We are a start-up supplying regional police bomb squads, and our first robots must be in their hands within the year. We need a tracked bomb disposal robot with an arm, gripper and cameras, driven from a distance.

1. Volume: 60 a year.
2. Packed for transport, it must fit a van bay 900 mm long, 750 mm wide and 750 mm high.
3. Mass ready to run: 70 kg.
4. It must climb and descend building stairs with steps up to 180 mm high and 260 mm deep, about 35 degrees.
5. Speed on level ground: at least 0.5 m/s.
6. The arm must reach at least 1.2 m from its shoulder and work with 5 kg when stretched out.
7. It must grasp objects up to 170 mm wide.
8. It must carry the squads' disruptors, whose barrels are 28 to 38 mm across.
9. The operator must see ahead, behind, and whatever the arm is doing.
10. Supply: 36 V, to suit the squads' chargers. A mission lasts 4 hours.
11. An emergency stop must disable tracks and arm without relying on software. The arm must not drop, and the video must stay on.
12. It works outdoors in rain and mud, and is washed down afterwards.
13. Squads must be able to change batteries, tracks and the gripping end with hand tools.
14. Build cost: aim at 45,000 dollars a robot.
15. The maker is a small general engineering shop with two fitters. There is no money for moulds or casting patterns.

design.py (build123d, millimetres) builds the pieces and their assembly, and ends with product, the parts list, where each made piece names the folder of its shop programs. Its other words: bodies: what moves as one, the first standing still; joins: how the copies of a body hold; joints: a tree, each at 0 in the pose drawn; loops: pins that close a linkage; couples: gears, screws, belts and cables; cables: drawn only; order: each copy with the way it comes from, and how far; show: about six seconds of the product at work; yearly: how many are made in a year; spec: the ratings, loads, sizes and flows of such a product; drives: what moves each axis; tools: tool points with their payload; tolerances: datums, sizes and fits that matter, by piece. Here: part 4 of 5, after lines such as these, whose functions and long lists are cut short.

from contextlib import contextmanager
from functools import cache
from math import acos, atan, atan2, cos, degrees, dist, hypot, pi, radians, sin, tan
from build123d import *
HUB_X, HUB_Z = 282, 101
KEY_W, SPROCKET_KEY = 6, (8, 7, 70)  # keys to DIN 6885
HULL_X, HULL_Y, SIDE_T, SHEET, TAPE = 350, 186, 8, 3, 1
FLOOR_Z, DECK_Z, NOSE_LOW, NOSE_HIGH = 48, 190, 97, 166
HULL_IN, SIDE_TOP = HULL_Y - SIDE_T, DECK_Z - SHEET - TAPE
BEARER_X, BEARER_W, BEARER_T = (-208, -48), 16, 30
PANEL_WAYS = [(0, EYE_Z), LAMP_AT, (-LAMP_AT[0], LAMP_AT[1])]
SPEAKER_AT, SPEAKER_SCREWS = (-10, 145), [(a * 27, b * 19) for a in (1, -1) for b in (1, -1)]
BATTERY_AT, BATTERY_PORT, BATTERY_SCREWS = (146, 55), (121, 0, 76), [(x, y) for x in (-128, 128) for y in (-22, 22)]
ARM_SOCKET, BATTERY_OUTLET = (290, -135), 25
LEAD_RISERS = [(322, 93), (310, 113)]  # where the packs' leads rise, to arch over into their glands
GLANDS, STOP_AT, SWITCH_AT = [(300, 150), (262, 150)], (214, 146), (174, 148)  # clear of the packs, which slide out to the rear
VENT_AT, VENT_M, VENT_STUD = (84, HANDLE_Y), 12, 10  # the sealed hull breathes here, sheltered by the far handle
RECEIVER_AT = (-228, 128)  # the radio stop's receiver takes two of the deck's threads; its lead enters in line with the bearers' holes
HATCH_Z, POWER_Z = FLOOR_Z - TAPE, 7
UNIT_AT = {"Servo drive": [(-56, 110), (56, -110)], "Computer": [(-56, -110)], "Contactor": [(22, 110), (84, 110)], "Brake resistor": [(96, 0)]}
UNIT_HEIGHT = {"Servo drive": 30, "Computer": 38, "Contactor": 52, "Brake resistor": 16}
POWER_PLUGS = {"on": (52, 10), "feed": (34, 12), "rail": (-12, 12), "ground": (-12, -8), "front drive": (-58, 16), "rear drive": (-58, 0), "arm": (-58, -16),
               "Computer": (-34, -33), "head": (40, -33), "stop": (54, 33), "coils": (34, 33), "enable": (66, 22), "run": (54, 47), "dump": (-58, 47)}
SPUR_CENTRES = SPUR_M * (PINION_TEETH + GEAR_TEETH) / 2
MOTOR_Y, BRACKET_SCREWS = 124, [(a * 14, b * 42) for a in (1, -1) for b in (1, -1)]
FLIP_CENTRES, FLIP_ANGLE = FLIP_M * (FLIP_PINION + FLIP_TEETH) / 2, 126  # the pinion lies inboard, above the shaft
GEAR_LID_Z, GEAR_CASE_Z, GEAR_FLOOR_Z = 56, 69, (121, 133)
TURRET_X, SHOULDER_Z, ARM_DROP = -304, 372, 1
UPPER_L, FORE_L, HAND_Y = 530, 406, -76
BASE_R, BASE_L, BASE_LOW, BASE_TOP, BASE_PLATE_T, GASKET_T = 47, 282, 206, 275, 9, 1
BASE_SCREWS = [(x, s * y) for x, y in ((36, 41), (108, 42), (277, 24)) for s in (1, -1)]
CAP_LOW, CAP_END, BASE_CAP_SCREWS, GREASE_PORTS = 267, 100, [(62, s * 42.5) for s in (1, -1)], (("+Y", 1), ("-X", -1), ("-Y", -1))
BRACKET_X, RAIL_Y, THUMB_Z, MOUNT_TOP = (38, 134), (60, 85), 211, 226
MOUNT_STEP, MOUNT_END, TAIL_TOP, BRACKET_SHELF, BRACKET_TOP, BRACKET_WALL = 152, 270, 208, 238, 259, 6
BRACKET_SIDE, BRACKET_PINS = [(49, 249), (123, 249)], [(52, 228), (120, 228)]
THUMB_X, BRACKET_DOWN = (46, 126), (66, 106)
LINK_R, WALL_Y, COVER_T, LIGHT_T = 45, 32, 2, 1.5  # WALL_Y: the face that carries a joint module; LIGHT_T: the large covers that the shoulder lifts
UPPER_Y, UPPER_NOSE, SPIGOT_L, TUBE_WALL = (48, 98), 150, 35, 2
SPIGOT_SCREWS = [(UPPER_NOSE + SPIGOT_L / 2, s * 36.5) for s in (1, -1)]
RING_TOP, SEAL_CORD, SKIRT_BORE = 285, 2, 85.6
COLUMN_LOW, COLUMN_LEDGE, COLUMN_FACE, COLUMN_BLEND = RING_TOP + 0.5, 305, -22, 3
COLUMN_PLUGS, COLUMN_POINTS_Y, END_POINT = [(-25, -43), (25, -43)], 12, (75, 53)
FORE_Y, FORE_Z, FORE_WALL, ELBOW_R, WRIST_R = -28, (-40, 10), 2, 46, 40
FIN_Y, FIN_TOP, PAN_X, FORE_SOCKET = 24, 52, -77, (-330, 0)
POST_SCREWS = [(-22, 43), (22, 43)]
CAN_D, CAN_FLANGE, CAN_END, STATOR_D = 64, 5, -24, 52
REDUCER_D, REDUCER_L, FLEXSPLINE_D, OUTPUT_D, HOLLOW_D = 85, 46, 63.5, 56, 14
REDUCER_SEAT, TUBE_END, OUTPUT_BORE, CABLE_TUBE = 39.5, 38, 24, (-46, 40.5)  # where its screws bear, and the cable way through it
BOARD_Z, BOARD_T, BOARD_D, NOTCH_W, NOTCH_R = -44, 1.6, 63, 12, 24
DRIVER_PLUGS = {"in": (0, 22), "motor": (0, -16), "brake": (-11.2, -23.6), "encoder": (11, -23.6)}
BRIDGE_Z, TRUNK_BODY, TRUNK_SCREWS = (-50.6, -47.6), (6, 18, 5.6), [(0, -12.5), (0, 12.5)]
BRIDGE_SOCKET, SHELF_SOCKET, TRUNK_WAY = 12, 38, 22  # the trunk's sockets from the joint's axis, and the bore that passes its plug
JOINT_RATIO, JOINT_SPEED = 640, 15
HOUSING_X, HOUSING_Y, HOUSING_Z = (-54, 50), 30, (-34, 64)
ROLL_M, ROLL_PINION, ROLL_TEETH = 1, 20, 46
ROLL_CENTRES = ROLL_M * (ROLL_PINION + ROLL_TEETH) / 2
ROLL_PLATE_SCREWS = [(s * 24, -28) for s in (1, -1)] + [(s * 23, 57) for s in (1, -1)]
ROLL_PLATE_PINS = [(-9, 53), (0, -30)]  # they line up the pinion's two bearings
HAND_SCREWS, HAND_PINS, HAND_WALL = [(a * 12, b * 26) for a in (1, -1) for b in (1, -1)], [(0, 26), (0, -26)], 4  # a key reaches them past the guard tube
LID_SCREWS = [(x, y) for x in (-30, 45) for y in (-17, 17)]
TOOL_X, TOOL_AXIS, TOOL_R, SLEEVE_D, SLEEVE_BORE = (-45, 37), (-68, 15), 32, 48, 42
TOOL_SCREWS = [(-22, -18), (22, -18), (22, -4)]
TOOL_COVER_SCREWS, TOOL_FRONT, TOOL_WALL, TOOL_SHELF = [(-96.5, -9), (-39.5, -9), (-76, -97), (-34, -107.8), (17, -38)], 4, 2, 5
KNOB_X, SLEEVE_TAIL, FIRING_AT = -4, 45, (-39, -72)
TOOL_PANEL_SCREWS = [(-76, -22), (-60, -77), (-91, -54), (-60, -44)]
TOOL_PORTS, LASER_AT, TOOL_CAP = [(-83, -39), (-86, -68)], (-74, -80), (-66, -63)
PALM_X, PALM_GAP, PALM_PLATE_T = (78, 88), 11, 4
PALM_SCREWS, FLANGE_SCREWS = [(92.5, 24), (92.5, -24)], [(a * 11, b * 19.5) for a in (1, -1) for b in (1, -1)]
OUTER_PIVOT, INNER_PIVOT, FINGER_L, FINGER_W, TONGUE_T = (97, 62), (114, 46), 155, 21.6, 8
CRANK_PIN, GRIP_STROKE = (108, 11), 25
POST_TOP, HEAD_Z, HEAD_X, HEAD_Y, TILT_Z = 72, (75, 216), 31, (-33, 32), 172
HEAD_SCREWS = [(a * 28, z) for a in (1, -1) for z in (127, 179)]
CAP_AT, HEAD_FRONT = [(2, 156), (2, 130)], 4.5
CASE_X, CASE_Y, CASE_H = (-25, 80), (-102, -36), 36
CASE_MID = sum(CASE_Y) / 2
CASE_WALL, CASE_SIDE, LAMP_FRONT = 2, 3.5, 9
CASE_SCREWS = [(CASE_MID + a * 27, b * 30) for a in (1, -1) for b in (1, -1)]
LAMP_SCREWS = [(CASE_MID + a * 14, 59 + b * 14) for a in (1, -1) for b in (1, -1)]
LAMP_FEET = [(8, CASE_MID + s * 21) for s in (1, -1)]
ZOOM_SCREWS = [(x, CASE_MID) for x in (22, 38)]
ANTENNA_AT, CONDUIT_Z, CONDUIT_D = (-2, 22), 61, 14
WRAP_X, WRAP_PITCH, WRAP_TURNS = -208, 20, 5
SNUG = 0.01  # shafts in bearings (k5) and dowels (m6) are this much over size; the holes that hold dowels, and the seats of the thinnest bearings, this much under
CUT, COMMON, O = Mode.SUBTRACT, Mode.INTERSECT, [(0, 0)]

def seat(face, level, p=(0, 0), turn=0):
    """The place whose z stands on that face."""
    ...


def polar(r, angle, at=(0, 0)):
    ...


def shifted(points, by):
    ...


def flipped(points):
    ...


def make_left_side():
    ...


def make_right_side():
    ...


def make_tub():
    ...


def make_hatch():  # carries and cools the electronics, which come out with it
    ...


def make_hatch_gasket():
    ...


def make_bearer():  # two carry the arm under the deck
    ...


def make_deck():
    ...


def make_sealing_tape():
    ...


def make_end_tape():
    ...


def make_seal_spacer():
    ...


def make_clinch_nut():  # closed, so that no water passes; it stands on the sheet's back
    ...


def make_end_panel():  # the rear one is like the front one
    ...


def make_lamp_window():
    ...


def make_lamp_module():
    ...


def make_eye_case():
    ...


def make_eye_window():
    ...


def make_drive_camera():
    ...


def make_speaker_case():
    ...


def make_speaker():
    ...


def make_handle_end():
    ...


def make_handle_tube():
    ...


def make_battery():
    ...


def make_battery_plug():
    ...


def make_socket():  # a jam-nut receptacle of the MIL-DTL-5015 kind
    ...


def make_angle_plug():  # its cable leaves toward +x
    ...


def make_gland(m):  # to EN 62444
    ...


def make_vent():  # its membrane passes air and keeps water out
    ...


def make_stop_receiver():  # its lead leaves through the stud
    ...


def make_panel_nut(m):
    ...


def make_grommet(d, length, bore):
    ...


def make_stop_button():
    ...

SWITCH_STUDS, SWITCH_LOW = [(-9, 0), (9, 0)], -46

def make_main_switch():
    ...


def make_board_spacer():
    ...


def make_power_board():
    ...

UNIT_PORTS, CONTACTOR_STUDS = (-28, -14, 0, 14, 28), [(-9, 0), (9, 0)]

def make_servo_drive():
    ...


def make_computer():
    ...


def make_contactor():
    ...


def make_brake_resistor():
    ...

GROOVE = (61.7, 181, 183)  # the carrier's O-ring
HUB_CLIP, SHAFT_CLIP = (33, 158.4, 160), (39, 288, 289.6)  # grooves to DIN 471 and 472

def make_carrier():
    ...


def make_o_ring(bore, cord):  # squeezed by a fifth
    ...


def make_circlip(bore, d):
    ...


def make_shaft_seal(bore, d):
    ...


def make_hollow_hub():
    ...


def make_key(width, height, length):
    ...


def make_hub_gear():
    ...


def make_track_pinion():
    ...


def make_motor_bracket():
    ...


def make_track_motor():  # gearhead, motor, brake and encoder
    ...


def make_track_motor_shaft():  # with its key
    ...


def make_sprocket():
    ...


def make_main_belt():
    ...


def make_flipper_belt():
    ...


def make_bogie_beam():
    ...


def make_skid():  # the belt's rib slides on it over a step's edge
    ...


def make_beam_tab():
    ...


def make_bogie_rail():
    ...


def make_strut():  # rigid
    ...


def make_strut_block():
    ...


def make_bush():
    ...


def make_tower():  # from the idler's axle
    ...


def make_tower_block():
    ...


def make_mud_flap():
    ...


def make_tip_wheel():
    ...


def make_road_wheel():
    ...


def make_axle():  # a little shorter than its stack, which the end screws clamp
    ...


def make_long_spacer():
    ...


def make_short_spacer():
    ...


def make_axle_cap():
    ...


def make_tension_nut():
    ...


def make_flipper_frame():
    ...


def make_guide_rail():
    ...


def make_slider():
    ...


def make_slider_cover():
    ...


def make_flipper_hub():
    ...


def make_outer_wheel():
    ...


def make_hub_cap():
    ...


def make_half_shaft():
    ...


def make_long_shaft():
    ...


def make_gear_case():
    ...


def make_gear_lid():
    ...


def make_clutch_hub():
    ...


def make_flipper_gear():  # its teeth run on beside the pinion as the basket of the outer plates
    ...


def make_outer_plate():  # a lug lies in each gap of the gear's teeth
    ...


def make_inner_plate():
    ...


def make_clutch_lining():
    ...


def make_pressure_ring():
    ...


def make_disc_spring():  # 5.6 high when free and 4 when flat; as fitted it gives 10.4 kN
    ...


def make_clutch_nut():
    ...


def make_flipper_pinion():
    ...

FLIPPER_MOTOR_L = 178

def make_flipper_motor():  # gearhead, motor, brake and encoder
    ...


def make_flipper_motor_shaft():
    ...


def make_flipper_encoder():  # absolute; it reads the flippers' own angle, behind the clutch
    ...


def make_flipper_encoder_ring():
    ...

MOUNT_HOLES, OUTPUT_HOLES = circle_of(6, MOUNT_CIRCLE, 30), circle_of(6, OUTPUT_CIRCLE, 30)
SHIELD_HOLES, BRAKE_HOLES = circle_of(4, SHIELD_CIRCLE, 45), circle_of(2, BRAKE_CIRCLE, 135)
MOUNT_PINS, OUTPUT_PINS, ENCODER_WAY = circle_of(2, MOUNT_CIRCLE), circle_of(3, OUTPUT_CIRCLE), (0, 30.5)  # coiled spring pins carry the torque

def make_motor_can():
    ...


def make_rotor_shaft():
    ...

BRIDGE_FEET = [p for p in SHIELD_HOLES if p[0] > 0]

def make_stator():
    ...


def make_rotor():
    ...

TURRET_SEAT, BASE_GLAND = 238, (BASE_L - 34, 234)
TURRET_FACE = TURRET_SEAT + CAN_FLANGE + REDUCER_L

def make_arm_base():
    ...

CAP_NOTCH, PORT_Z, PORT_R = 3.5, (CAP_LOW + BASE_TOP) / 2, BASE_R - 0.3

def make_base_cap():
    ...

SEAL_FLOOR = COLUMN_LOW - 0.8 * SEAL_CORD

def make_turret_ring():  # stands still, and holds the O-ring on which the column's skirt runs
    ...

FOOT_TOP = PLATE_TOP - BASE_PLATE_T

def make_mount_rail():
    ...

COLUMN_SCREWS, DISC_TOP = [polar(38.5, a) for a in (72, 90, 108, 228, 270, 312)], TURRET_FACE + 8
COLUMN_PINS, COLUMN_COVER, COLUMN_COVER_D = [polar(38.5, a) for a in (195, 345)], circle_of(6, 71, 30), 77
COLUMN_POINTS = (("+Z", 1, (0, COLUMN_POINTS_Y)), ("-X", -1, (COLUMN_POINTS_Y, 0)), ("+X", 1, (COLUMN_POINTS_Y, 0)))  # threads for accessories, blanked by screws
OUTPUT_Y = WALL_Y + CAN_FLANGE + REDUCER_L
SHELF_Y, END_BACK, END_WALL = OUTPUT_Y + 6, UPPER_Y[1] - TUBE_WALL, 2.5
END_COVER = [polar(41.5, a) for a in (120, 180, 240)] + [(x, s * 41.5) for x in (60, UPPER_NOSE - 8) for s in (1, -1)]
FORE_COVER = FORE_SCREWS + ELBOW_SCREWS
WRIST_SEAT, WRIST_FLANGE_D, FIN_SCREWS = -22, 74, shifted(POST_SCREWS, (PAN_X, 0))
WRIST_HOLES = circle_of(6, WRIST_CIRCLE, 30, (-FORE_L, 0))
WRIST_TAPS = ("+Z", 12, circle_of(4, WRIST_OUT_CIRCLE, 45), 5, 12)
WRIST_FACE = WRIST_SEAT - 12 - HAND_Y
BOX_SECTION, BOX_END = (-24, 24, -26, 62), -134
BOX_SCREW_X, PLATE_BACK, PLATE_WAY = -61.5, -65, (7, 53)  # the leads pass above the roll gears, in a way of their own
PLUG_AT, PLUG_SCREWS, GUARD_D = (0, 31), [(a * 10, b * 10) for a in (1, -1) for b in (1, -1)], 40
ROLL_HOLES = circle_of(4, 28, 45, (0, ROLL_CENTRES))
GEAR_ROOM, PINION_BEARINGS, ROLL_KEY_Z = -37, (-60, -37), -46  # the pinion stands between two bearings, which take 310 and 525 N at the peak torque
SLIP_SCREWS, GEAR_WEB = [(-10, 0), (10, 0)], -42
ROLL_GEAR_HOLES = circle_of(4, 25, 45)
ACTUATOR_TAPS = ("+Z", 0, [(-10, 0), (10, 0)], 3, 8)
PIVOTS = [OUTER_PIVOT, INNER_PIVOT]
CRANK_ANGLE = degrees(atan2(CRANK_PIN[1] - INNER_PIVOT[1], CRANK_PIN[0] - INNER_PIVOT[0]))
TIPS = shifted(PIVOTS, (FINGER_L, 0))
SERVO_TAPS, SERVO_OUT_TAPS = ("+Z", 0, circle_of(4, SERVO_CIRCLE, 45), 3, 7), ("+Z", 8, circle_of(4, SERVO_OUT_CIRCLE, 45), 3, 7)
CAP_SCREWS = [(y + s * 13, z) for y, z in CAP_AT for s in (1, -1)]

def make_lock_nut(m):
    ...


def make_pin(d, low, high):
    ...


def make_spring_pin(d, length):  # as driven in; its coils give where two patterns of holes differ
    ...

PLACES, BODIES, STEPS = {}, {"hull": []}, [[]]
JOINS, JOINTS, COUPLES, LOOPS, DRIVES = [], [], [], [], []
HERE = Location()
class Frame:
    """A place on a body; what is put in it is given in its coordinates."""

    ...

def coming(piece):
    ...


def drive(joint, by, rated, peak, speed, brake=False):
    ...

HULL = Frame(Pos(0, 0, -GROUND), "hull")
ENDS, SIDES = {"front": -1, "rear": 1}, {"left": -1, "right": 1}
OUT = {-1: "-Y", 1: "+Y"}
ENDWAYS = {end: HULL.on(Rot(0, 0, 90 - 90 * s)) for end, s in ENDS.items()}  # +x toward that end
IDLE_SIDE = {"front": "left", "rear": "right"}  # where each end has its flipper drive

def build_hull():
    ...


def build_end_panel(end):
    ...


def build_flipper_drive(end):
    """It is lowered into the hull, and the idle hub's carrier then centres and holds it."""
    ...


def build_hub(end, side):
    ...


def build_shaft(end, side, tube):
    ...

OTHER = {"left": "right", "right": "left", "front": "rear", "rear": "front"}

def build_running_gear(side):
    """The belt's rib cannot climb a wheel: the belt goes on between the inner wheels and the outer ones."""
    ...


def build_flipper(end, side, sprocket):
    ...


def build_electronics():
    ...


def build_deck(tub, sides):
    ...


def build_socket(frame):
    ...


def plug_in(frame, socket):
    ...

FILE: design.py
def build_joint(frame, name, link, moving, ratio, out_turn=0):
    """A module is wired and tried on the bench, and goes in as one. frame: the reducer's back face, on the link that carries the motor.
    moving: the body on the reducer's output. Returns its trunk socket."""
    spin, output = frame.on(body=f"{name} rotor"), frame.on(Rot(0, 0, out_turn), moving)
    frame.row("Spring pin 4x16", "+Z", -11, MOUNT_PINS, press=link)
    with frame.bench(f"{name} module", "+Z", 100):
        can, shaft = frame.put("Motor can"), (coming("Rotor shaft"), spin.body)
        frame.bearing("6802", -6, (can, frame.body), shaft, "-Z", 30)
        stator = frame.put("Stator", HERE, "-Z", 30, glue=can)
        with spin.bench(spin.body, "-Z", 50):
            spin.put("Rotor shaft")
            rotor = spin.put("Rotor", HERE, "-Z", 40, glue=shaft[0])
        with frame.bench(f"{name} shield", "-Z", 30):
            shield = frame.put("End shield")
            frame.bearing("6802", -29, (shield, frame.body), shaft, "+Z", 20)
            frame.put("Brake", HERE, "-Z", 20)
            frame.screws("Cap M3x10", "-Z", -34, BRAKE_HOLES, "-Z", 25)
        spin.put("Brake disc", HERE, "-Z", 20, glue=shaft[0])
        spin.put("Encoder ring", HERE, "-Z", 20, glue=shaft[0])
        frame.put("Driver board", seat("-Z", BOARD_Z), "-Z", 20)
        frame.screws("Cap M3x30", "-Z", BOARD_Z - BOARD_T, [p for p in SHIELD_HOLES if p not in BRIDGE_FEET])
        frame.put("Socket bridge", HERE, "-Z", 20)
        frame.screws("Cap M3x35", "-Z", BRIDGE_Z[0], BRIDGE_FEET)
        socket = build_socket(frame.on(seat("-Z", BRIDGE_Z[0], (BRIDGE_SOCKET, 0))))
        gears = [frame.add("Reducer case"), output.add("Reducer output"), spin.add("Reducer input")]
        frame.step(gears, "+Z", 70)
        JOINS.append([gears[2], shaft[0], "glue"])  # the shaft's flat drives; a weak retaining compound stops fretting, and lets go under a puller
        tube = output.put("Cable tube", HERE, "+Z", 100, glue=gears[1])
        for face, level in zip(("-Z", "+Z"), CABLE_TUBE):
            output.row("Tube bush", face, level, O, press=tube)
    frame.screws("Cap M4x55", "+Z", REDUCER_SEAT, MOUNT_HOLES)
    spin.joint(spin.body, frame.body, spin.body)
    COUPLES.append({"follows": spin.body, "drive": name, "ratio": ratio, "between": [gears[2], gears[1]], "unit": True})
    # 140 Nm is the gear's limit for the cubic mean of a move; the motor gives 195 for good, and the driver's limit of 3 A gives the peak.
    # Straight and level with 5 kg the arm asks for 139 Nm, within the 156 that the turret's rollers take running; raised from there to upright, the mean is 104.
    drive(name, [stator, rotor], 140, 229, JOINT_SPEED, True)
    return socket


BASE = HULL.on(Pos(TURRET_X, 0, 0))
COLUMN = BASE.on(Pos(0, 0, SHOULDER_Z), "turret")
UPPER = COLUMN.on(Rot(0, ARM_DROP, 0), "upper arm")
UPPER_ENDS = [UPPER, UPPER.on(Pos(UPPER_L, 0, 0) * Rot(0, 180, 0))]
FORE = UPPER.on(Pos(UPPER_L, 0, 0), "forearm")
HAND = FORE.on(Pos(-FORE_L, HAND_Y, 0), "hand")
PALM = HAND.on(body="palm")
HEAD = FORE.on(Pos(PAN_X, 0, 0), "head")
CAMERA = HEAD.on(Pos(0, 0, TILT_Z), "camera")


def build_base():
    rail_y, middle = sum(RAIL_Y) / 2, sum(BRACKET_X) / 2
    for s in SIDES.values():
        BASE.put("Mount rail", Pos(0, s * rail_y, 0), "+Z", 50)
        for size, top, x in zip(("Cap M6x45", "Cap M6x30"), (MOUNT_TOP, TAIL_TOP), BEARER_X):
            HULL.screws(size, "+Z", top - 7, [(x, s * rail_y)])
    with BASE.bench("arm base", "+Z", 120):
        base = BASE.put("Arm base")
        BASE.row("Arm gland", "-Y", -BASE_R, [BASE_GLAND])
        BASE.row("Arm gland nut", "+Y", 4 - BASE_R, [BASE_GLAND], "+Y", 20, "-Z", 50)
        plug_in(*build_joint(BASE.on(Pos(0, 0, TURRET_SEAT + CAN_FLANGE)), "turret", base, "turret", -JOINT_RATIO))
        cap = BASE.put("Base cap", HERE, "+Z", 40, glue=base)
        BASE.screws("Cap M3x10", "+Z", BASE_TOP - CAP_NOTCH, BASE_CAP_SCREWS)
        for face, s in GREASE_PORTS:
            BASE.screws("Button M3x4", face, s * PORT_R, [(0, PORT_Z)])
        BASE.put("Turret ring", HERE, "+Z", 30, glue=cap)
        BASE.band("Turret seal", Pos(0, 0, (SEAL_FLOOR + COLUMN_LOW) / 2))
        BASE.put("Base gasket", HERE, "-Z", 40)
        with BASE.bench("base plate", "-Z", 40):
            plate = BASE.put("Base plate")
            BASE.put("Foot", HERE, "-Z", 20, glue=plate)
        BASE.screws("Cap M4x12", "-Z", FOOT_TOP + 4.5, BASE_SCREWS)
        for s in SIDES.values():
            BASE.row("Spring pin 5x12", OUT[s], s * (BASE_R - 6), BRACKET_PINS, press=base)
            BASE.put("Base bracket", Pos(middle, 0, 0) * Rot(0, 0, 90 - 90 * s), OUT[s], 20)
            BASE.screws("Button M5x12", OUT[s], s * (BASE_R + 6), BRACKET_SIDE)
    for s in SIDES.values():
        BASE.row("Thumb screw", OUT[s], s * RAIL_Y[1], [(x, THUMB_Z) for x in THUMB_X], OUT[s], 38)
        BASE.screws("Cap M5x20", "+Z", BRACKET_SHELF, [(x, s * rail_y) for x in BRACKET_DOWN])
    turret = BASE.on(body="turret")
    flange = turret.put("Turret disc", HERE, "+Z", 30)
    turret.row("Spring pin 5x12", "+Z", TURRET_FACE - 6, OUTPUT_PINS, "+Z", 30, press=flange)
    turret.screws("Button M5x16", "+Z", DISC_TOP, OUTPUT_HOLES)
    turret.row("Turret grommet", "+Z", DISC_TOP, O, press=flange)
    turret.row("Dowel 4x16", "+Z", DISC_TOP - 8, COLUMN_PINS, press=flange)
    column = COLUMN.put("Column", HERE, "+Z", 40)
    turret.screws("Cap M4x16", "+Z", COLUMN_LEDGE, COLUMN_SCREWS)
    COLUMN.row("Hole plug", "-Y", COLUMN_FACE, COLUMN_PLUGS, press=column)
    for face, s, p in COLUMN_POINTS:
        COLUMN.screws("Button M3x6", face, s * (LINK_R - 0.5), [p])
    BASE.joint("turret", "hull", "turret", range=[-170, 170], after={"shoulder": 60})
    return column


def build_links(column):
    face = WALL_Y + CAN_FLANGE
    plug_in(*build_joint(COLUMN.on(seat("+Y", face, turn=90)), "shoulder", column, "upper arm", JOINT_RATIO, ARM_DROP - 90))
    COLUMN.put("Column cover", Pos(0, COLUMN_FACE, 0), "-Y", 20)
    COLUMN.screws("Button M3x6", "-Y", COLUMN_FACE, COLUMN_COVER)
    with UPPER.bench("upper arm", "+Y", 80):
        tube, noses, sockets = UPPER.put("Arm tube"), [], []
        for end in UPPER_ENDS:
            noses.append(end.put("Arm end", HERE, "-X", 50, glue=tube))
            end.screws("Button M5x10", "+Y", UPPER_Y[1], SPIGOT_SCREWS)
            end.screws("Button M5x10", "-Y", UPPER_Y[0], SPIGOT_SCREWS)
            end.screws("Button M3x6", "+Z", LINK_R, [END_POINT])
            end.screws("Button M3x6", "-Z", -LINK_R, [END_POINT])
            sockets.append(build_socket(end.on(seat("+Y", SHELF_Y, (SHELF_SOCKET, 0), 180))))
    UPPER.row("Spring pin 5x12", "+Y", OUTPUT_Y - 6, OUTPUT_PINS, "+Y", 40, press=noses[0])
    UPPER.screws("Cap M5x14", "+Y", SHELF_Y, OUTPUT_HOLES, "+Y", 45)
    UPPER.joint("shoulder", "turret", "upper arm", "-Y", range=[0, 210])
    with FORE.bench("forearm", "-Y", 80):
        forearm = FORE.put("Forearm")
        plug_in(*build_joint(FORE.on(seat("+Y", face, turn=180)), "elbow", forearm, "upper arm", JOINT_RATIO))
        wrist = FORE.on(seat("-Y", WRIST_SEAT, (-FORE_L, 0)))
        drive("wrist", wrist.unit("Wrist actuator", "Wrist output", "hand", "+Z", 60), 24, 54, 50, True)
        FORE.screws("Cap M3x12", "-Y", WRIST_SEAT - 5, WRIST_HOLES)
        FORE.put("Socket", Pos(*FORE_SOCKET, FORE_Z[1]), "+Z", 20)
        FORE.row("Panel nut", "-Z", FORE_Z[1] - FORE_WALL, [FORE_SOCKET], "-Z", 12, "-Y", 60)
        FORE.put("Forearm cover", Pos(0, FORE_Y - LIGHT_T, 0), "-Y", 20)
        FORE.screws("Button M3x8", "-Y", FORE_Y - LIGHT_T, FORE_COVER)
        FORE.put("Angle plug", Pos(*FORE_SOCKET, FORE_Z[1]), "+Z", 30)
        build_head()
    UPPER_ENDS[1].row("Spring pin 5x12", "+Y", OUTPUT_Y - 6, OUTPUT_PINS, "+Y", 40, press=noses[1])
    UPPER_ENDS[1].screws("Cap M5x14", "+Y", SHELF_Y, OUTPUT_HOLES, "+Y", 45)
    FORE.joint("elbow", "upper arm", "forearm", "+Y", range=[0, 265], after={"shoulder": 60})  # at 270 the head would touch the upper arm
    for end, socket in zip(UPPER_ENDS, sockets):
        plug_in(*socket)
        end.put("End gasket", Pos(0, END_BACK, 0), "+Y", 20)
        end.put("End cover", Pos(0, END_BACK + GASKET_T, 0), "+Y", 20)
        end.screws("Button M3x8", "+Y", END_BACK + GASKET_T + LIGHT_T, END_COVER)


def build_gripper():
    """On the roll shaft."""
    axis, cross = PALM.on(seat("+X", 0)), PALM.on(body="crosshead")
    PALM.put("Palm")
    drive("grip", axis.on(Pos(0, 0, PALM_X[0])).unit("Grip actuator", "Grip rod", "crosshead", "-Z", 40), 1100, 1400, 5)
    PALM.screws("Cap M3x12", "+X", PALM_X[1] - 4, ACTUATOR_TAPS[2])
    shaft = axis.put("Roll shaft", HERE, "-Z", 100)
    axis.screws("Cap M4x12", "-Z", PALM_X[0] - 6, FLANGE_SCREWS)
    head = cross.put("Crosshead", HERE, "+X", 30)
    PALM.joint("grip", "palm", "crosshead", "+X", "slide", range=[0, GRIP_STROKE], after={"shoulder": 60})
    fingers = {"upper": PALM, "lower": PALM.on(Rot(180, 0, 0))}
    for word, finger in fingers.items():
        finger.on(body="crosshead").put("Crank pin", seat("+Y", 0, CRANK_PIN), "+Y", 30, press=head)
        inner, outer, jaw = (finger.on(Pos(p[0], 0, p[1]), f"{word} {part}") for p, part in ((INNER_PIVOT, "inner link"), (OUTER_PIVOT, "outer link"), (TIPS[1], "jaw")))
        with finger.bench(f"{word} finger", (-cos(radians(CRANK_ANGLE)), 0, -sin(radians(CRANK_ANGLE))), 80):
            grip = finger.on(body=jaw.body)
            grip.put("Jaw pad", HERE, "-Z", 10, glue=grip.put("Jaw"))
            inner.put("Inner link", HERE, "-X", 50)
            outer.put("Outer link", HERE, "-X", 50)
            for link in (inner, outer):
                tip = link.on(Pos(FINGER_L, 0, 0) * Rot(180 * (word == "lower"), 0, 0))
                tip.put("Tip pivot", seat("-Y", -FINGER_W / 2), "-Y", 40)
                tip.put("Lock nut", seat("+Y", 22 - FINGER_W / 2), "+Y", 10)
            inner.screws("Button M4x8", OUT[1 if word == "lower" else -1], FINGER_W / 2 * (1 if word == "lower" else -1), [(75, -6)])
        inner.joint(inner.body, "palm", inner.body, "-Y", range=[0, 39])
        outer.joint(outer.body, "palm", outer.body, "-Y", range=[0, 39])
        jaw.joint(jaw.body, inner.body, jaw.body, "+Y", range=[0, 39])
        LOOPS.append({"between": [jaw.body, outer.body], "at": outer.point(FINGER_L, 0, 0), "axis": finger.along("+Y")})
        LOOPS.append({"type": "slot", "between": [inner.body, "crosshead"], "at": finger.point(CRANK_PIN[0], 0, CRANK_PIN[1]), "axis": finger.along("+Y"), "along": finger.along((cos(radians(CRANK_ANGLE)), 0, sin(radians(CRANK_ANGLE))))})
    outside = PALM_GAP + PALM_PLATE_T
    for s in (1, -1):
        PALM.put("Palm plate", Pos(0, s * (PALM_GAP + PALM_PLATE_T / 2), 0), OUT[s], 20)
        PALM.screws("Button M4x12", OUT[s], s * outside, PALM_SCREWS)
    PALM.row("Root pivot", "-Y", -outside, PIVOTS + flipped(PIVOTS), "-Y", 45)
    PALM.row("Lock nut", "+Y", outside, PIVOTS + flipped(PIVOTS), "+Y", 10)
    return shaft


def build_roll():
    """The hand without its tool block: it is built and tried on the bench."""
    axis, turning = HAND.on(seat("+X", 0)), PALM.on(seat("+X", 0))
    shaft, pinion = (coming("Roll shaft"), "palm"), axis.on(Pos(0, ROLL_CENTRES, 0), "roll pinion")
    housing = HAND.put("Wrist housing")
    HAND.put("Hand grommet", seat("-Y", HOUSING_Y - HAND_WALL), "-Y", 25, "+Z", 80, press=housing)
    axis.put("Guard tube", HERE, "+Z", 90, glue=housing)
    axis.bearing("6807", HOUSING_X[1] - 7, (housing, "hand"), shaft, "+Z", 20)
    axis.bearing("6807", -36, (housing, "hand"), shaft, "-Z", 30)
    pinion.bearing("688", PINION_BEARINGS[1], (housing, "hand"), (None, pinion.body), "-Z", 30)
    HAND.row("Dowel 4x16", "-X", HOUSING_X[0] + 12, ROLL_PLATE_PINS, press=housing)
    with PALM.bench("gripper", "+X", 100):
        build_gripper()
    with turning.bench("roll gear", "-Z", 30):
        gear = turning.put("Roll gear")
        bush = turning.put("Gear grommet", seat("-Z", GEAR_WEB), "-Z", 20, press=gear)
    turning.screws("Cap M4x14", "-Z", GEAR_WEB, ROLL_GEAR_HOLES)
    with HAND.bench("roll motor", "-X", 30):
        plate = HAND.put("Roll plate")
        pinion.bearing("688", PINION_BEARINGS[0], (plate, "hand"), (None, pinion.body), "-Z", 20)
        motor = pinion.on(Pos(0, 0, PLATE_BACK), "hand").unit("Roll motor", "Roll motor shaft", "roll pinion", "-Z", 40)
        HAND.screws("Cap M3x12", "+X", HOUSING_X[0] - 5, ROLL_HOLES)
        HAND.put("Wrist grommet", seat("+X", HOUSING_X[0], PLATE_WAY), "+X", 20, press=plate)
        pinion.put("Roll key", Pos(2.2, 0, ROLL_KEY_Z), "+X", 10, press=motor[1])
        small = pinion.put("Roll pinion", HERE, "+Z", 30)
        pinion.screws("Set M4x5", "-X", -9, [(0, -50.5)])
    HAND.screws("Cap M3x10", "-X", HOUSING_X[0] - 4, ROLL_PLATE_SCREWS)
    rings = axis.on(Pos(0, 0, PLATE_BACK)).unit("Slip ring", "Slip ring rotor", "palm", "-Z", 70)
    JOINS.append([rings[1], bush, "press"])  # pushed in by hand; the gripper's plug passes the gear's bore once the bush is out
    HAND.screws("Button M3x8", "-X", PLATE_BACK - 2, SLIP_SCREWS, "-X", 70)
    HAND.put("Motor box", HERE, "-X", 80)
    HAND.screws("Button M3x8", "+Z", BOX_SECTION[3], [(BOX_SCREW_X, 0)])
    HAND.screws("Button M3x8", "-Z", BOX_SECTION[2], [(BOX_SCREW_X, 0)])
    plug = HAND.on(seat("-X", BOX_END, PLUG_AT))
    plug.put("Straight plug", HERE, "+Z", 20)
    plug.screws("Button M3x6", "+Z", 2, PLUG_SCREWS)
    axis.joint("roll", "hand", "palm", after={"shoulder": 60, "elbow": 60, "wrist": 180})
    pinion.joint("roll pinion", "hand", "roll pinion")
    COUPLES.append({"follows": "roll pinion", "drive": "roll", "ratio": -ROLL_TEETH / ROLL_PINION, "between": [small, gear]})
    drive("roll", motor, 12, 18, 30, True)
    return housing

def build_hand():
    """The hand comes off whole: tool block off, its lead unplugged under the lid, four screws out."""
    flange = HAND.put("Wrist flange", HERE, "-Y", 20)
    HAND.screws("Cap M5x16", "-Y", HOUSING_Y + 5.2, WRIST_TAPS[2])
    HAND.row("Dowel 5x12", "-Y", HOUSING_Y + 8, HAND_PINS, press=flange)
    HAND.joint("wrist", "forearm", "hand", "-Y", range=[0, 270], after={"shoulder": 60, "elbow": 60})
    with HAND.bench("hand", "-Y", 40):
        housing = build_roll()
    HAND.screws("Cap M5x14", "-Y", HOUSING_Y - HAND_WALL, HAND_SCREWS, "-Y", 90)
    HAND.row("Hole plug", "-Y", -HOUSING_Y, HAND_SCREWS, press=housing)
    lid = HAND.on(Pos(0, 0, HOUSING_Z[1] - COVER_T))
    with lid.bench("wrist lid", "+Z", 40):
        lid.put("Hand drive", Pos(10, 0, -22), "-Z", 20, glue=lid.put("Wrist lid"))  # stuck on thermal tape, like the firing unit and the head drive
    HAND.screws("Button M3x8", "+Z", HOUSING_Z[1], LID_SCREWS)
    with HAND.bench("tool block", "-Z", 1, "-Y", 130):
        block = HAND.put("Tool block")
        HAND.put("Tool sleeve", seat("+X", 0, TOOL_AXIS, 90), "+X", 100, glue=block)
        HAND.put("Star knob", Pos(KNOB_X, TOOL_AXIS[0], TOOL_AXIS[1] + TOOL_R), "+Z", 40)  # clamps a disruptor in the sleeve, and backs out for it
        HAND.put("Tool panel", Pos(TOOL_X[0], 0, 0), "-X", 20)
        HAND.screws("Button M3x8", "-X", TOOL_X[0] - 3, TOOL_PANEL_SCREWS)
        for piece, p in (*(("Tool plug", p) for p in TOOL_PORTS), ("Firing cap", TOOL_CAP), ("Laser", LASER_AT)):
            HAND.put(piece, seat("-X", TOOL_X[0] - 3, p), "-X", 40)
        HAND.put("Firing unit", Pos(TOOL_X[0] + TOOL_WALL, *FIRING_AT), "+X", 90, glue=block)
        HAND.put("Tool cover", Pos(TOOL_X[1], 0, 0), "+X", 20)
        HAND.screws("Button M3x8", "+X", TOOL_X[1] + LIGHT_T, TOOL_COVER_SCREWS)
    HAND.screws("Cap M5x14", "-Z", HOUSING_Z[0] - TOOL_SHELF, TOOL_SCREWS, "-Z", 90)
    HAND.row("Hole plug", "-Z", -114, TOOL_SCREWS, press=block)


def build_head():
    post = HEAD.on(body="forearm")
    with HEAD.bench("camera head", "+Z", 40):
        HEAD.put("Head box")
        drive("pan", HEAD.on(seat("-Z", HEAD_Z[0] + 5)).unit("Head servo", "Head servo output", "forearm", "-Z", 12, "-Y", 70), 2.4, 4.8, 60)
        HEAD.screws("Button M3x10", "-Z", HEAD_Z[0], SERVO_TAPS[2])
        drive("tilt", HEAD.on(seat("-Y", HEAD_Y[0] + 5, (0, TILT_Z))).unit("Head servo", "Head servo output", "camera", "-Z", 80), 2.4, 4.8, 30)
        HEAD.screws("Button M3x10", "-Y", HEAD_Y[0], shifted(SERVO_TAPS[2], (0, TILT_Z)))
        with HEAD.bench("head lid", "+Y", 30):
            HEAD.put("Head drive", HERE, "-Y", 30, glue=HEAD.put("Head lid"))
        HEAD.screws("Cap M3x20", "+Y", 46, HEAD_SCREWS, "+Y", 40)
        HEAD.row("Service cap", "-X", -HEAD_X, CAP_AT)
        HEAD.screws("Button M3x8", "-X", -HEAD_X - 3, CAP_SCREWS)
        HEAD.put("Antenna", Pos(*ANTENNA_AT, HEAD_Z[1]), "+Z", 20)
        with post.bench("post", "-Z", 30):
            post.put("Post liner", HERE, "+Z", 10, press=post.put("Post"))
        post.screws("Cap M3x12", "-Z", FIN_TOP + 14, SERVO_OUT_TAPS[2], "-Z", 45)
        with CAMERA.bench("camera case", "-Y", 30):
            case = CAMERA.put("Camera case")
            CAMERA.put("Camera grommet", seat("-Y", CASE_Y[1] - CASE_SIDE), "-Y", 20, press=case)
            CAMERA.row("Lamp grommet", "-Z", CASE_H - CASE_WALL, [(0, CASE_MID)], press=case)
        CAMERA.screws("Button M3x8", "-Y", CASE_Y[1] - CASE_SIDE, SERVO_OUT_TAPS[2], "-Y", 20, "-X", 50)
        CAMERA.put("Zoom camera", Pos(0, CASE_MID, 0), "+X", 120)
        CAMERA.screws("Cap M3x10", "-Z", -CASE_H - 1.8, ZOOM_SCREWS)
        CAMERA.put("Camera back", HERE, "+X", 30)
        CAMERA.screws("Cap M3x20", "+X", 94, CASE_SCREWS, "+X", 50)
        CAMERA.put("Camera window", Pos(CASE_X[0], 0, 0), "-X", 20)
        CAMERA.screws("Button M3x10", "-X", CASE_X[0] - 3, CASE_SCREWS)
        CAMERA.put("Lamp case", HERE, "+Z", 20)
        CAMERA.screws("Cap M3x25", "+Z", 55, LAMP_FEET, "+Z", 60)
        CAMERA.put("Head lamp", seat("-X", CASE_X[0], (CASE_MID, 59)), "-X", 40)
        CAMERA.screws("Button M3x6", "-X", CASE_X[0] - 1.5, LAMP_SCREWS)
    for s in (1, -1):
        post.screws("Button M5x12", OUT[s], s * 30, POST_SCREWS)
    HEAD.joint("pan", "forearm", "head")
    CAMERA.joint("tilt", "head", "camera", "+Y", range=[-95, 40])  # further up, the camera's back would meet the post as the head pans


TUB, HULL_SIDES = build_hull()
for _end, _side in IDLE_SIDE.items():
    _driven = build_hub(_end, OTHER[_side])
    build_flipper_drive(_end)
    build_shaft(_end, _side, build_hub(_end, _side))
    build_shaft(_end, OTHER[_side], _driven)
build_deck(TUB, HULL_SIDES)
for _end in ENDS:
    build_end_panel(_end)
build_electronics()  # all leads hang out of the opening, and are plugged before the hatch goes up
SPROCKETS = {side: build_running_gear(side) for side in SIDES}
for _side in SIDES:
    for _end in ENDS:
        build_flipper(_end, _side, SPROCKETS[_side][_end][2])
build_links(build_base())
build_hand()

# Electrics
# 36 V, 55 A peak: two packs in parallel, fused at 30 A each -> main switch of 100 A -> the power board's stud ON.
# 36 V drive rail: stud FEED, beside ON -> two DC contactors of 100 A in series -> stud RAIL -> a fuse for each branch. Each coil has its own contact in the stop
#   button, in series with one in the radio stop's receiver. The computer reads their mirror contacts, and lets them close only if both were open and the rail is full. It fills the rail through a relay,
#   22 ohm and a slow fuse of 0.5 A; a timer on the board drops that relay within 2 s, whatever the computer does.
#   RUN, 12 V, is wired to every drive. It falls with either contact of the button or of the receiver, or with the computer's enable: the bridges open and the brakes close.
#   A chopper that lives on the rail itself holds it to 45 V through the brake resistor (430 W; going down a stair at 0.15 m/s gives 71), contactors open or shut.
#   Each dual servo drive (20 A peak, fuse 20 A) runs one track motor and one flipper motor, with their brakes and encoders, and reads the
#   flippers' absolute encoder. The arm takes 13 A peak (fuse 15 A): 3 x 3 A for the joints, 1 A wrist, 2 A hand, 0.4 A brakes.
# 12 V, 4 A, from the board's converter, stays on at a stop: computer (which drives the speaker), drive cameras, lamps, coils and the radio stop's receiver take 35 W.
# 36 V head feed, behind the converter's fuse, stays on too, so that radio and video outlast a stop.
# Arm trunk of four leads: drive rail and return (1.5 mm2 each), a CAN pair with RUN, and head feed with an Ethernet pair. It is six looms, plugged to one
#   another at screwed-down sockets: base, turret module, shoulder module, upper arm, elbow module, forearm. A module's loom twists in its bushed tube.
#   A tap, crimped into the module's socket, feeds its driver board (fuse 5 A; motor with two current shunts and its thermistor, brake, encoders).
#   In the forearm the trunk branches -> wrist actuator; -> hand drive (roll motor and its brake, gripper through the slip ring, laser, firing unit);
#   -> pan servo's slip ring -> head drive (servos, camera, lamp, radio and antenna). Each branch ends in its unit's plug.
CABLES = []


def cable(d, *stations, finish="black rubber"):
    """stations: a frame, then corners in it, then the next frame. The corners are rounded as far as their runs allow."""
    points, through = [], []
    for item in stations:
        if isinstance(item, Frame):
            frame = item
        else:
            points.append((frame.body, Vector(frame.point(*item))))
    runs = [b[1] - a[1] for a, b in zip(points, points[1:])]
    halves = [0, *(tan(radians(a.get_angle(b)) / 2) for a, b in zip(runs, runs[1:])), 0]
    for k, (body, p) in enumerate(points):
        if k in (0, len(runs)):
            ends = [(p, runs[min(k, len(runs) - 1)])]
        else:
            back = halves[k] * min(5 * d, *((runs[j].length - 0.2) / (halves[j] + halves[j + 1] + 1e-9) for j in (k - 1, k)))
            ends = [(p - runs[k - 1].normalized() * back, runs[k - 1]), (p + runs[k].normalized() * back, runs[k])] if back > 0.2 else [(p, runs[k])]
        through += [[body, [round(v, 2) for v in q], [round(v, 3) for v in run.normalized()]] for q, run in ends]
    CABLES.append({"d": d, "finish": finish, "through": through})


def port(piece, k, z, copy=0):
    """Down from the height z into a socket of a unit on the hatch, or onto a contactor's stud."""
    x, y = shifted(CONTACTOR_STUDS if piece == "Contactor" else [(0, y) for y in UNIT_PORTS], UNIT_AT[piece][copy])[k]
    return [(x, y, z), (x, y, HATCH_Z + UNIT_HEIGHT[piece] - 5 * (piece != "Contactor"))]


def plug_on_board(name, z):
    return [(*POWER_PLUGS[name], z), (*POWER_PLUGS[name], HATCH_Z + POWER_Z + BOARD_T)]


def wire_hull():
    """All leads come down onto the hatch from above, and so have the slack to let it down by 70."""
    studs = [(*p, DECK_Z + SWITCH_LOW) for p in shifted(SWITCH_STUDS, SWITCH_AT)]
    x, z = BATTERY_AT[0] + BATTERY_PORT[0] + BATTERY_OUTLET, DECK_Z + BATTERY_PORT[2]
    for k, (s, riser, gland) in enumerate(zip(SIDES.values(), LEAD_RISERS, GLANDS)):
        outlet, fork, lane = (x, s * BATTERY_AT[1]), (*gland, DECK_Z - 9), 159 + 6 * k
        cable(10, HULL, (*outlet, z - 6), (*outlet, DECK_Z + 8), (*riser, DECK_Z + 8), (*riser, z), (*gland, z), fork)
        cores = [fork, (*gland, lane), (gland[0] - 30, 167, lane)]  # the sheath ends under the gland
        cable(4.5, HULL, *cores, (200, 167, lane), (192, 174, 126), (*studs[1][:2], 126), studs[1])
        cable(4.5, HULL, *cores, (150, 172, lane), (60, 40, 152), *plug_on_board("ground", 146 + 5 * k))
    cable(7, HULL, studs[0], (*studs[0][:2], 112), (130, 110, 128), *plug_on_board("on", 150))
    cable(7, HULL, *plug_on_board("feed", 128)[::-1], *port("Contactor", 1, 128, 1))
    cable(7, HULL, *port("Contactor", 0, 122, 1)[::-1], *port("Contactor", 1, 122))
    cable(7, HULL, *port("Contactor", 0, 128)[::-1], *plug_on_board("rail", 128))
    for copy, (x, y) in enumerate(UNIT_AT["Contactor"]):
        cable(3, HULL, (x, y - 19, 80), (x, 56, 80), *plug_on_board("coils", 80))
        cable(2, HULL, (x, y - 19, 86), (x, 60, 86), (4, 40, 112), *port("Computer", 4, 112))
    cable(2, HULL, *plug_on_board("enable", 106)[::-1], *port("Computer", 4, 106))
    x, y = UNIT_AT["Brake resistor"][0]
    cable(4, HULL, (x, y + 32, HATCH_Z + UNIT_HEIGHT["Brake resistor"] - 1), (x, y + 32, 98), *plug_on_board("dump", 98))
    cable(4, HULL, (*STOP_AT, DECK_Z - 31), (*STOP_AT, 142), (200, 122, 152), *plug_on_board("stop", 156))
    cable(4, HULL, (*RECEIVER_AT, DECK_Z - 9), (*RECEIVER_AT, 172), (-20, RECEIVER_AT[1], 172), *plug_on_board("stop", 150))
    cable(4, HULL, *plug_on_board("Computer", 116)[::-1], *port("Computer", 4, 116))
    for d, dy, end in ((6, 0, plug_on_board("arm", 146)), (3, 6, plug_on_board("head", 152)), (3, -6, port("Computer", 0, 150))):
        x, y = ARM_SOCKET[0], ARM_SOCKET[1] + dy
        cable(d, HULL, (x, y, DECK_Z - 6), (x, y, 166), (x - 50, y, 166), (150, y, 166), (100, y + 10, end[0][2]), *end)
    x, y = ARM_SOCKET[0] + 6, ARM_SOCKET[1]
    cable(2, HULL, (x, y, DECK_Z - 6), (x, y, 160), (150, y, 160), *plug_on_board("run", 136))
    for copy, (end, frame) in enumerate(ENDWAYS.items()):
        s, drives = ENDS[end], lambda k, z: port("Servo drive", 2 + ENDS[end] * k, z, copy)[::-1]
        axis, idle = polar(FLIP_CENTRES, FLIP_ANGLE, (HUB_X, HUB_Z)), GEAR_LID_Z - FLIPPER_MOTOR_L + 14
        cable(7, HULL, *drives(2, 126), *plug_on_board(f"{end} drive", 126))
        cable(6, HULL, *drives(1, 144), frame, (132, -60, 144), (140, 20, 80), (HUB_X - SPUR_CENTRES - 30, 80, 80), (HUB_X - SPUR_CENTRES, 80, HUB_Z), (HUB_X - SPUR_CENTRES, MOTOR_Y - 77, HUB_Z))
        cable(5, HULL, *drives(-1, 150), frame, (120, -124, 150), (140, idle, 96), (172, idle, axis[1]), (axis[0] - 24, idle, axis[1]))
        cable(3, HULL, *drives(0, 138), frame, (126, -80, 138), (140, -20, 60), (250, 30, 60), (HUB_X, GEAR_LID_Z - 6, 60), (HUB_X, GEAR_LID_Z - 6, HUB_Z - 23))
        cable(3, HULL, *drives(-2, 134), *port("Computer", 3, 134))
        cable(2, HULL, *drives(-2, 104), *plug_on_board("run", 104))
        for k, (y, z) in enumerate(PANEL_WAYS):
            lane, wall = 146.5 + 3.5 * k, HULL_X - 13
            cable(3, HULL, *port("Computer", 1 + copy, lane)[::-1], frame, (110, 40, lane), (136, HULL_IN - 7, lane), (wall, HULL_IN - 7, lane), (wall, y + 24, z + 4), (wall, y, z), (HULL_X + (12 if k == 0 else 2), y, z))
    cable(3, HULL, *port("Computer", 0, 120)[::-1], (-90, -150, SPEAKER_AT[1]), (SPEAKER_AT[0], -150, SPEAKER_AT[1]), (SPEAKER_AT[0], -HULL_Y - 4, SPEAKER_AT[1]))


TRUNK = [(2, 0.9, 2, 3.9), (2, 0.9, -2, -3.7), (2, 2.3, 0, -1.5), (3, -1.7, 0, 1.2)]  # each lead's diameter, its place in a cable tube, and its place across a plug


def wire_arm():
    gland = lambda y: (TURRET_X + BASE_GLAND[0], y, BASE_GLAND[1])
    clamp, sleeve = (ARM_SOCKET[0] - 41, ARM_SOCKET[1], DECK_Z + 64), (190, -128, 251)
    cable(10, HULL, clamp, sleeve, (110, -116, 238), (50, -118, 200), (-20, -124, 198), gland(-108), gland(-34))
    cable(12.5, HULL, clamp, sleeve)  # its shrunk-on bend relief
    modules = [BASE.on(Pos(0, 0, TURRET_SEAT + CAN_FLANGE)), COLUMN.on(seat("+Y", WALL_Y + CAN_FLANGE, turn=90)), FORE.on(seat("+Y", WALL_Y + CAN_FLANGE, turn=180))]
    turret, shoulder, elbow = modules
    back, level, lane = BOARD_Z - BOARD_T, BRIDGE_Z[0] - TRUNK_BODY[2] / 2, SHELF_Y + TRUNK_BODY[2] / 2
    at = lambda plug, out, aside=0: (DRIVER_PLUGS[plug][0], aside - DRIVER_PLUGS[plug][1], back - out)
    socket, plug = BRIDGE_SOCKET - TRUNK_BODY[0] / 2, BRIDGE_SOCKET + 1.5 * TRUNK_BODY[0]
    for module in modules:  # flat leads
        cable(1.3, module, (0, 22, -21.5), (0, 24.2, -22.6), (0, 25.6, -26), (0, 28, -32), (0, 28, back - 1.2), at("motor", 1.2, 4))
        cable(1.3, module, (socket, -7, level), (socket - 3, -7, level), (0, -9, back - 1.2), at("in", 1.2, 4))
        cable(1, module, (-4, 23.5, -32), (-4, 29, -32), (-4, 29, back - 8), at("brake", 8), at("brake", 0))
        cable(1, module, (*ENCODER_WAY, 1), (*ENCODER_WAY, -27), (4, 29, -38), (4, 29, back - 8), at("encoder", 8), at("encoder", 0))
    fork, shelf_plug, shelf_socket = (-80, -16, -12), SHELF_SOCKET - 1.5 * TRUNK_BODY[0], SHELF_SOCKET + TRUNK_BODY[0] / 2
    for d, u, v, w in TRUNK:
        tube = [(socket, w, level), (u, w, level), (u, v, -41)]
        cable(d, HULL, gland(-34), gland(w), BASE, (110, w, 212), turret, (31, w, -31), (31, w, level), (plug, w, level))
        cable(d, turret, *tube, turret.on(body="turret"), (u, v, REDUCER_L + 6), shoulder, (56, w, -39), (34, w, -39), (28, w, level), (plug, w, level))
        for module, end, place in zip((shoulder, elbow), UPPER_ENDS, ((-v, -u), (u, -v))):
            cable(d, module, *tube, end, (place[0], OUTPUT_Y - 4, place[1]), (place[0], lane, w), (shelf_plug, lane, w))
        cable(d, UPPER, (shelf_socket, lane, w), (UPPER_L - shelf_socket, lane, w))
        cable(d, elbow, (plug, w, level), (plug + 5, w, level), FORE, (-38, -16, w - 13), (-60, -16, w - 13), fork)
    start = [FORE, fork]
    cable(3, *start, (86 - FORE_L, 8, -10), (66 - FORE_L, 22, -8), (20 - FORE_L, 24, -6), (20 - FORE_L, 13, -6))
    cable(3, *start, (-200, 0, -24), (FORE_SOCKET[0], 0, -24), (*FORE_SOCKET, FORE_Z[1]))
    cable(3, *start, (86 - FORE_L, 14, -5), (66 - FORE_L, 26, -4), (-FORE_L, 26, 0), (-FORE_L, 0, 0), HAND, (0, WRIST_FACE, 0), (0, HOUSING_Y + 2.5, 0), (0, 23, 0), (0, 23, 22), (-2, 12, 48), (11, 12, 48))
    out = [HAND, (11, *PLATE_WAY), (-72, *PLATE_WAY)]
    cable(2.5, *out, (-90, 7, 54), (-112, 7, 54), (-112, 3.5, 44))
    cable(2.5, *out, (-90, 10, 52), (-125, 12, 50), (-125, 12, 6), (-104, 0, 0), (PLATE_BACK - 2, 0, 0))
    cable(2.5, *out, (-90, 3, 55), (-124.5, 0, 55), (-124.5, *PLUG_AT), (BOX_END + 1.5, *PLUG_AT))
    cable(2.5, PALM, (-37, 0, 0), (-3, 0, 0))
    cable(6, HAND, (BOX_END - 53, 0, 31), (-208, 0, 28), (-208, -6, -22), (-170, -40, -50), (-110, *TOOL_PORTS[0]), (TOOL_X[0] - 32, *TOOL_PORTS[0]))
    for y, z in (*TOOL_PORTS, TOOL_CAP, LASER_AT):
        x = TOOL_X[0] + (22 if (y, z) == LASER_AT else 5)
        cable(2, HAND, (x, y, z), (10, y, z), (10, *FIRING_AT), (TOOL_X[0] + TOOL_WALL + 29, *FIRING_AT))
    cable(CONDUIT_D, FORE, (FORE_SOCKET[0] + 41, 0, FORE_Z[1] + 64), (-262, 0, 73), (-222, 0, CONDUIT_Z), (PAN_X - 22, 0, CONDUIT_Z))
    cable(2, FORE, *((WRAP_X + WRAP_PITCH * a / 360, *polar(CONDUIT_D / 2, a, (0, CONDUIT_Z))) for a in range(0, 360 * WRAP_TURNS + 1, 45)))  # the spiral of its wrap
    cable(3, HEAD.on(body="forearm"), (-22, 0, CONDUIT_Z), (-9.5, 0, CONDUIT_Z), (0, 0, CONDUIT_Z), (0, 0, POST_TOP + 1))
    for z, y in ((HEAD_Z[0] + 46, 12), (TILT_Z, 0)):
        cable(3, HEAD, *([(0, y, z), (0, y, z + 16), (0, 40, z + 16)] if y else [(12, 13, z), (12, 40, z)]))
    cable(3, HEAD, (*ANTENNA_AT, HEAD_Z[1] - 5), (*ANTENNA_AT, 194), (ANTENNA_AT[0], 46, 194), (ANTENNA_AT[0], 46, 174))
    cable(3, HEAD, (0, 40, TILT_Z), (0, 0, TILT_Z), CAMERA, (0, CASE_Y[1] - CASE_SIDE, 0), (0, -45, 0), (100, -45, 8), (100, -64, 8), (87, -64, 8))
    cable(2, CAMERA, (30, CASE_MID, 21), (24, CASE_MID, 24.5), (0, CASE_MID, 24.5), (0, CASE_MID, 54), (-4, CASE_MID, 56))


wire_hull()
wire_arm()

if __name__ == "__main__":
    assembly = Compound(children=[
        *[at * make_tub() for at in PLACES["Tub"]],  # Tub
        *[at * make_left_side() for at in PLACES["Left side"]],  # Left side
        *[at * make_right_side() for at in PLACES["Right side"]],  # Right side
        *[at * make_bearer() for at in PLACES["Bearer"]],  # Bearer
        *[at * make_clinch_nut() for at in PLACES["Clinch nut"]],  # Clinch nut
        *[at * make_grommet(10, SHEET, 3) for at in PLACES["Hull grommet"]],  # Hull grommet
        *[at * make_grommet(10, 8, 3) for at in PLACES["Plate grommet"]],  # Plate grommet
        *[at * make_speaker_case() for at in PLACES["Speaker case"]],  # Speaker case
        *[at * make_speaker() for at in PLACES["Speaker"]],  # Speaker
        *[at * make_flipper_motor() for at in PLACES["Flipper motor"]],  # Flipper motor
        *[at * make_flipper_motor_shaft() for at in PLACES["Flipper motor shaft"]],  # Flipper motor shaft
        *[at * make_gear_case() for at in PLACES["Gear case"]],  # Gear case
        *[at * make_gear_lid() for at in PLACES["Gear lid"]],  # Gear lid
        *[at * make_clutch_hub() for at in PLACES["Clutch hub"]],  # Clutch hub
        *[at * make_clutch_lining() for at in PLACES["Clutch lining"]],  # Clutch lining
        *[at * make_flipper_gear() for at in PLACES["Flipper gear"]],  # Flipper gear
        *[at * make_outer_plate() for at in PLACES["Outer plate"]],  # Outer plate
        *[at * make_inner_plate() for at in PLACES["Inner plate"]],  # Inner plate
        *[at * make_pressure_ring() for at in PLACES["Pressure ring"]],  # Pressure ring
        *[at * make_disc_spring() for at in PLACES["Disc spring"]],  # Disc spring
        *[at * make_clutch_nut() for at in PLACES["Clutch nut"]],  # Clutch nut
        *[at * make_flipper_pinion() for at in PLACES["Flipper pinion"]],  # Flipper pinion
        *[at * make_flipper_encoder() for at in PLACES["Flipper encoder"]],  # Flipper encoder
        *[at * make_flipper_encoder_ring() for at in PLACES["Flipper encoder ring"]],  # Flipper encoder ring
        *[at * make_carrier() for at in PLACES["Carrier"]],  # Carrier
        *[at * make_shaft_seal(42, 55) for at in PLACES["Shaft seal"]],  # Shaft seal
        *[at * make_o_ring(GROOVE[0], 1.5) for at in PLACES["O ring"]],  # O ring
        *[at * make_hollow_hub() for at in PLACES["Hollow hub"]],  # Hollow hub
        *[at * make_shaft_seal(22, 32) for at in PLACES["Inner seal"]],  # Inner seal
        *[at * make_half_shaft() for at in PLACES["Half shaft"]],  # Half shaft
        *[at * make_long_shaft() for at in PLACES["Long shaft"]],  # Long shaft
        *[at * make_circlip(HUB_CLIP[0], 41) for at in PLACES["Hub circlip"]],  # Hub circlip
        *[at * make_circlip(31.8, SHAFT_CLIP[0]) for at in PLACES["Shaft circlip"]],  # Shaft circlip
        *[at * make_key(*SPROCKET_KEY) for at in PLACES["Sprocket key"]],  # Sprocket key
        *[at * make_key(KEY_W, KEY_W, 20) for at in PLACES["Key"]],  # Key
        *[at * make_hub_gear() for at in PLACES["Hub gear"]],  # Hub gear
        *[at * make_motor_bracket() for at in PLACES["Motor bracket"]],  # Motor bracket
        *[at * make_track_motor() for at in PLACES["Track motor"]],  # Track motor
        *[at * make_track_motor_shaft() for at in PLACES["Track motor shaft"]],  # Track motor shaft
        *[at * make_track_pinion() for at in PLACES["Track pinion"]],  # Track pinion
        *[at * make_hatch() for at in PLACES["Hatch"]],  # Hatch
        *[at * make_hatch_gasket() for at in PLACES["Hatch gasket"]],  # Hatch gasket
        *[at * make_seal_spacer() for at in PLACES["Seal spacer"]],  # Seal spacer
        *[at * make_board_spacer() for at in PLACES["Board spacer"]],  # Board spacer
        *[at * make_servo_drive() for at in PLACES["Servo drive"]],  # Servo drive
        *[at * make_computer() for at in PLACES["Computer"]],  # Computer
        *[at * make_contactor() for at in PLACES["Contactor"]],  # Contactor
        *[at * make_brake_resistor() for at in PLACES["Brake resistor"]],  # Brake resistor
        *[at * make_pin(4, 0, 12) for at in PLACES["Unit stud"]],  # Unit stud
        *[at * make_power_board() for at in PLACES["Power board"]],  # Power board
        *[at * make_sealing_tape() for at in PLACES["Sealing tape"]],  # Sealing tape
        *[at * make_end_tape() for at in PLACES["End tape"]],  # End tape
        *[at * make_deck() for at in PLACES["Deck"]],  # Deck
        *[at * make_vent() for at in PLACES["Vent"]],  # Vent
        *[at * make_panel_nut(VENT_M) for at in PLACES["Vent nut"]],  # Vent nut
        *[at * make_stop_receiver() for at in PLACES["Stop receiver"]],  # Stop receiver
        *[at * make_handle_tube() for at in PLACES["Handle tube"]],  # Handle tube
        *[at * make_handle_end() for at in PLACES["Handle end"]],  # Handle end
        *[at * make_gland(20) for at in PLACES["Gland"]],  # Gland
        *[at * make_panel_nut(20) for at in PLACES["Gland nut"]],  # Gland nut
        *[at * make_socket() for at in PLACES["Socket"]],  # Socket
        *[at * make_stop_button() for at in PLACES["Stop button"]],  # Stop button
        *[at * make_main_switch() for at in PLACES["Main switch"]],  # Main switch
        *[at * make_panel_nut(22) for at in PLACES["Switch nut"]],  # Switch nut
        *[at * make_lock_nut(6) for at in PLACES["Handle nut"]],  # Handle nut
        *[at * make_panel_nut(16) for at in PLACES["Panel nut"]],  # Panel nut
        *[at * make_angle_plug() for at in PLACES["Angle plug"]],  # Angle plug
        *[at * make_battery() for at in PLACES["Battery"]],  # Battery
        *[at * make_battery_plug() for at in PLACES["Battery plug"]],  # Battery plug
        *[at * make_end_panel() for at in PLACES["End panel"]],  # End panel
        *[at * make_lamp_module() for at in PLACES["Lamp module"]],  # Lamp module
        *[at * make_lamp_window() for at in PLACES["Lamp window"]],  # Lamp window
        *[at * make_eye_case() for at in PLACES["Eye case"]],  # Eye case
        *[at * make_drive_camera() for at in PLACES["Drive camera"]],  # Drive camera
        *[at * make_eye_window() for at in PLACES["Eye window"]],  # Eye window
        *[at * make_mud_flap() for at in PLACES["Mud flap"]],  # Mud flap
        *[at * make_strut_block() for at in PLACES["Strut block"]],  # Strut block
        *[at * make_bogie_beam() for at in PLACES["Bogie beam"]],  # Bogie beam
        *[at * make_skid() for at in PLACES["Skid"]],  # Skid
        *[at * make_beam_tab() for at in PLACES["Beam tab"]],  # Beam tab
        *[at * make_bogie_rail() for at in PLACES["Bogie rail"]],  # Bogie rail
        *[at * make_strut() for at in PLACES["Strut"]],  # Strut
        *[at * make_bush() for at in PLACES["Bush"]],  # Bush
        *[at * make_axle() for at in PLACES["Axle"]],  # Axle
        *[at * make_long_spacer() for at in PLACES["Long spacer"]],  # Long spacer
        *[at * make_road_wheel() for at in PLACES["Road wheel"]],  # Road wheel
        *[at * make_axle_cap() for at in PLACES["Road cap"]],  # Road cap
        *[at * make_tower_block() for at in PLACES["Tower block"]],  # Tower block
        *[at * make_tower() for at in PLACES["Tower"]],  # Tower
        *[at * make_pin(6, -100, 0) for at in PLACES["Short rod"]],  # Short rod
        *[at * make_tension_nut() for at in PLACES["Tension nut"]],  # Tension nut
        *[at * make_tip_wheel() for at in PLACES["Tip wheel"]],  # Tip wheel
        *[at * make_axle_cap() for at in PLACES["Axle cap"]],  # Axle cap
        *[at * make_sprocket() for at in PLACES["Sprocket"]],  # Sprocket
        *[at * make_main_belt() for at in PLACES["Main belt"]],  # Main belt
        *[at * make_flipper_frame() for at in PLACES["Flipper frame"]],  # Flipper frame
        *[at * make_flipper_hub() for at in PLACES["Flipper hub"]],  # Flipper hub
        *[at * make_pin(5 + SNUG, 0, 12) for at in PLACES["Dowel 5x12"]],  # Dowel 5x12
        *[at * make_pin(6, -150, 0) for at in PLACES["Long rod"]],  # Long rod
        *[at * make_guide_rail() for at in PLACES["Guide rail"]],  # Guide rail
        *[at * make_slider() for at in PLACES["Slider"]],  # Slider
        *[at * make_slider_cover() for at in PLACES["Slider cover"]],  # Slider cover
        *[at * make_short_spacer() for at in PLACES["Short spacer"]],  # Short spacer
        *[at * make_outer_wheel() for at in PLACES["Outer wheel"]],  # Outer wheel
        *[at * make_hub_cap() for at in PLACES["Hub cap"]],  # Hub cap
        *[at * make_flipper_belt() for at in PLACES["Flipper belt"]],  # Flipper belt
        *[at * make_mount_rail() for at in PLACES["Mount rail"]],  # Mount rail

        *[at * make_arm_base() for at in PLACES["Arm base"]],  # Arm base
        *[at * make_base_cap() for at in PLACES["Base cap"]],  # Base cap
        *[at * make_turret_ring() for at in PLACES["Turret ring"]],  # Turret ring
        *[at * make_o_ring(REDUCER_D, SEAL_CORD) for at in PLACES["Turret seal"]],  # Turret seal
        *[at * make_gland(16) for at in PLACES["Arm gland"]],  # Arm gland
        *[at * make_panel_nut(16) for at in PLACES["Arm gland nut"]],  # Arm gland nut
        *[at * make_pin(4 + SNUG, 0, 16) for at in PLACES["Dowel 4x16"]],  # Dowel 4x16
        *[at * make_spring_pin(4, 16) for at in PLACES["Spring pin 4x16"]],  # Spring pin 4x16
        *[at * make_spring_pin(5, 12) for at in PLACES["Spring pin 5x12"]],  # Spring pin 5x12
        *[at * make_motor_can() for at in PLACES["Motor can"]],  # Motor can
        *[at * make_stator() for at in PLACES["Stator"]],  # Stator
        *[at * make_rotor_shaft() for at in PLACES["Rotor shaft"]],  # Rotor shaft
        *[at * make_rotor() for at in PLACES["Rotor"]],  # Rotor
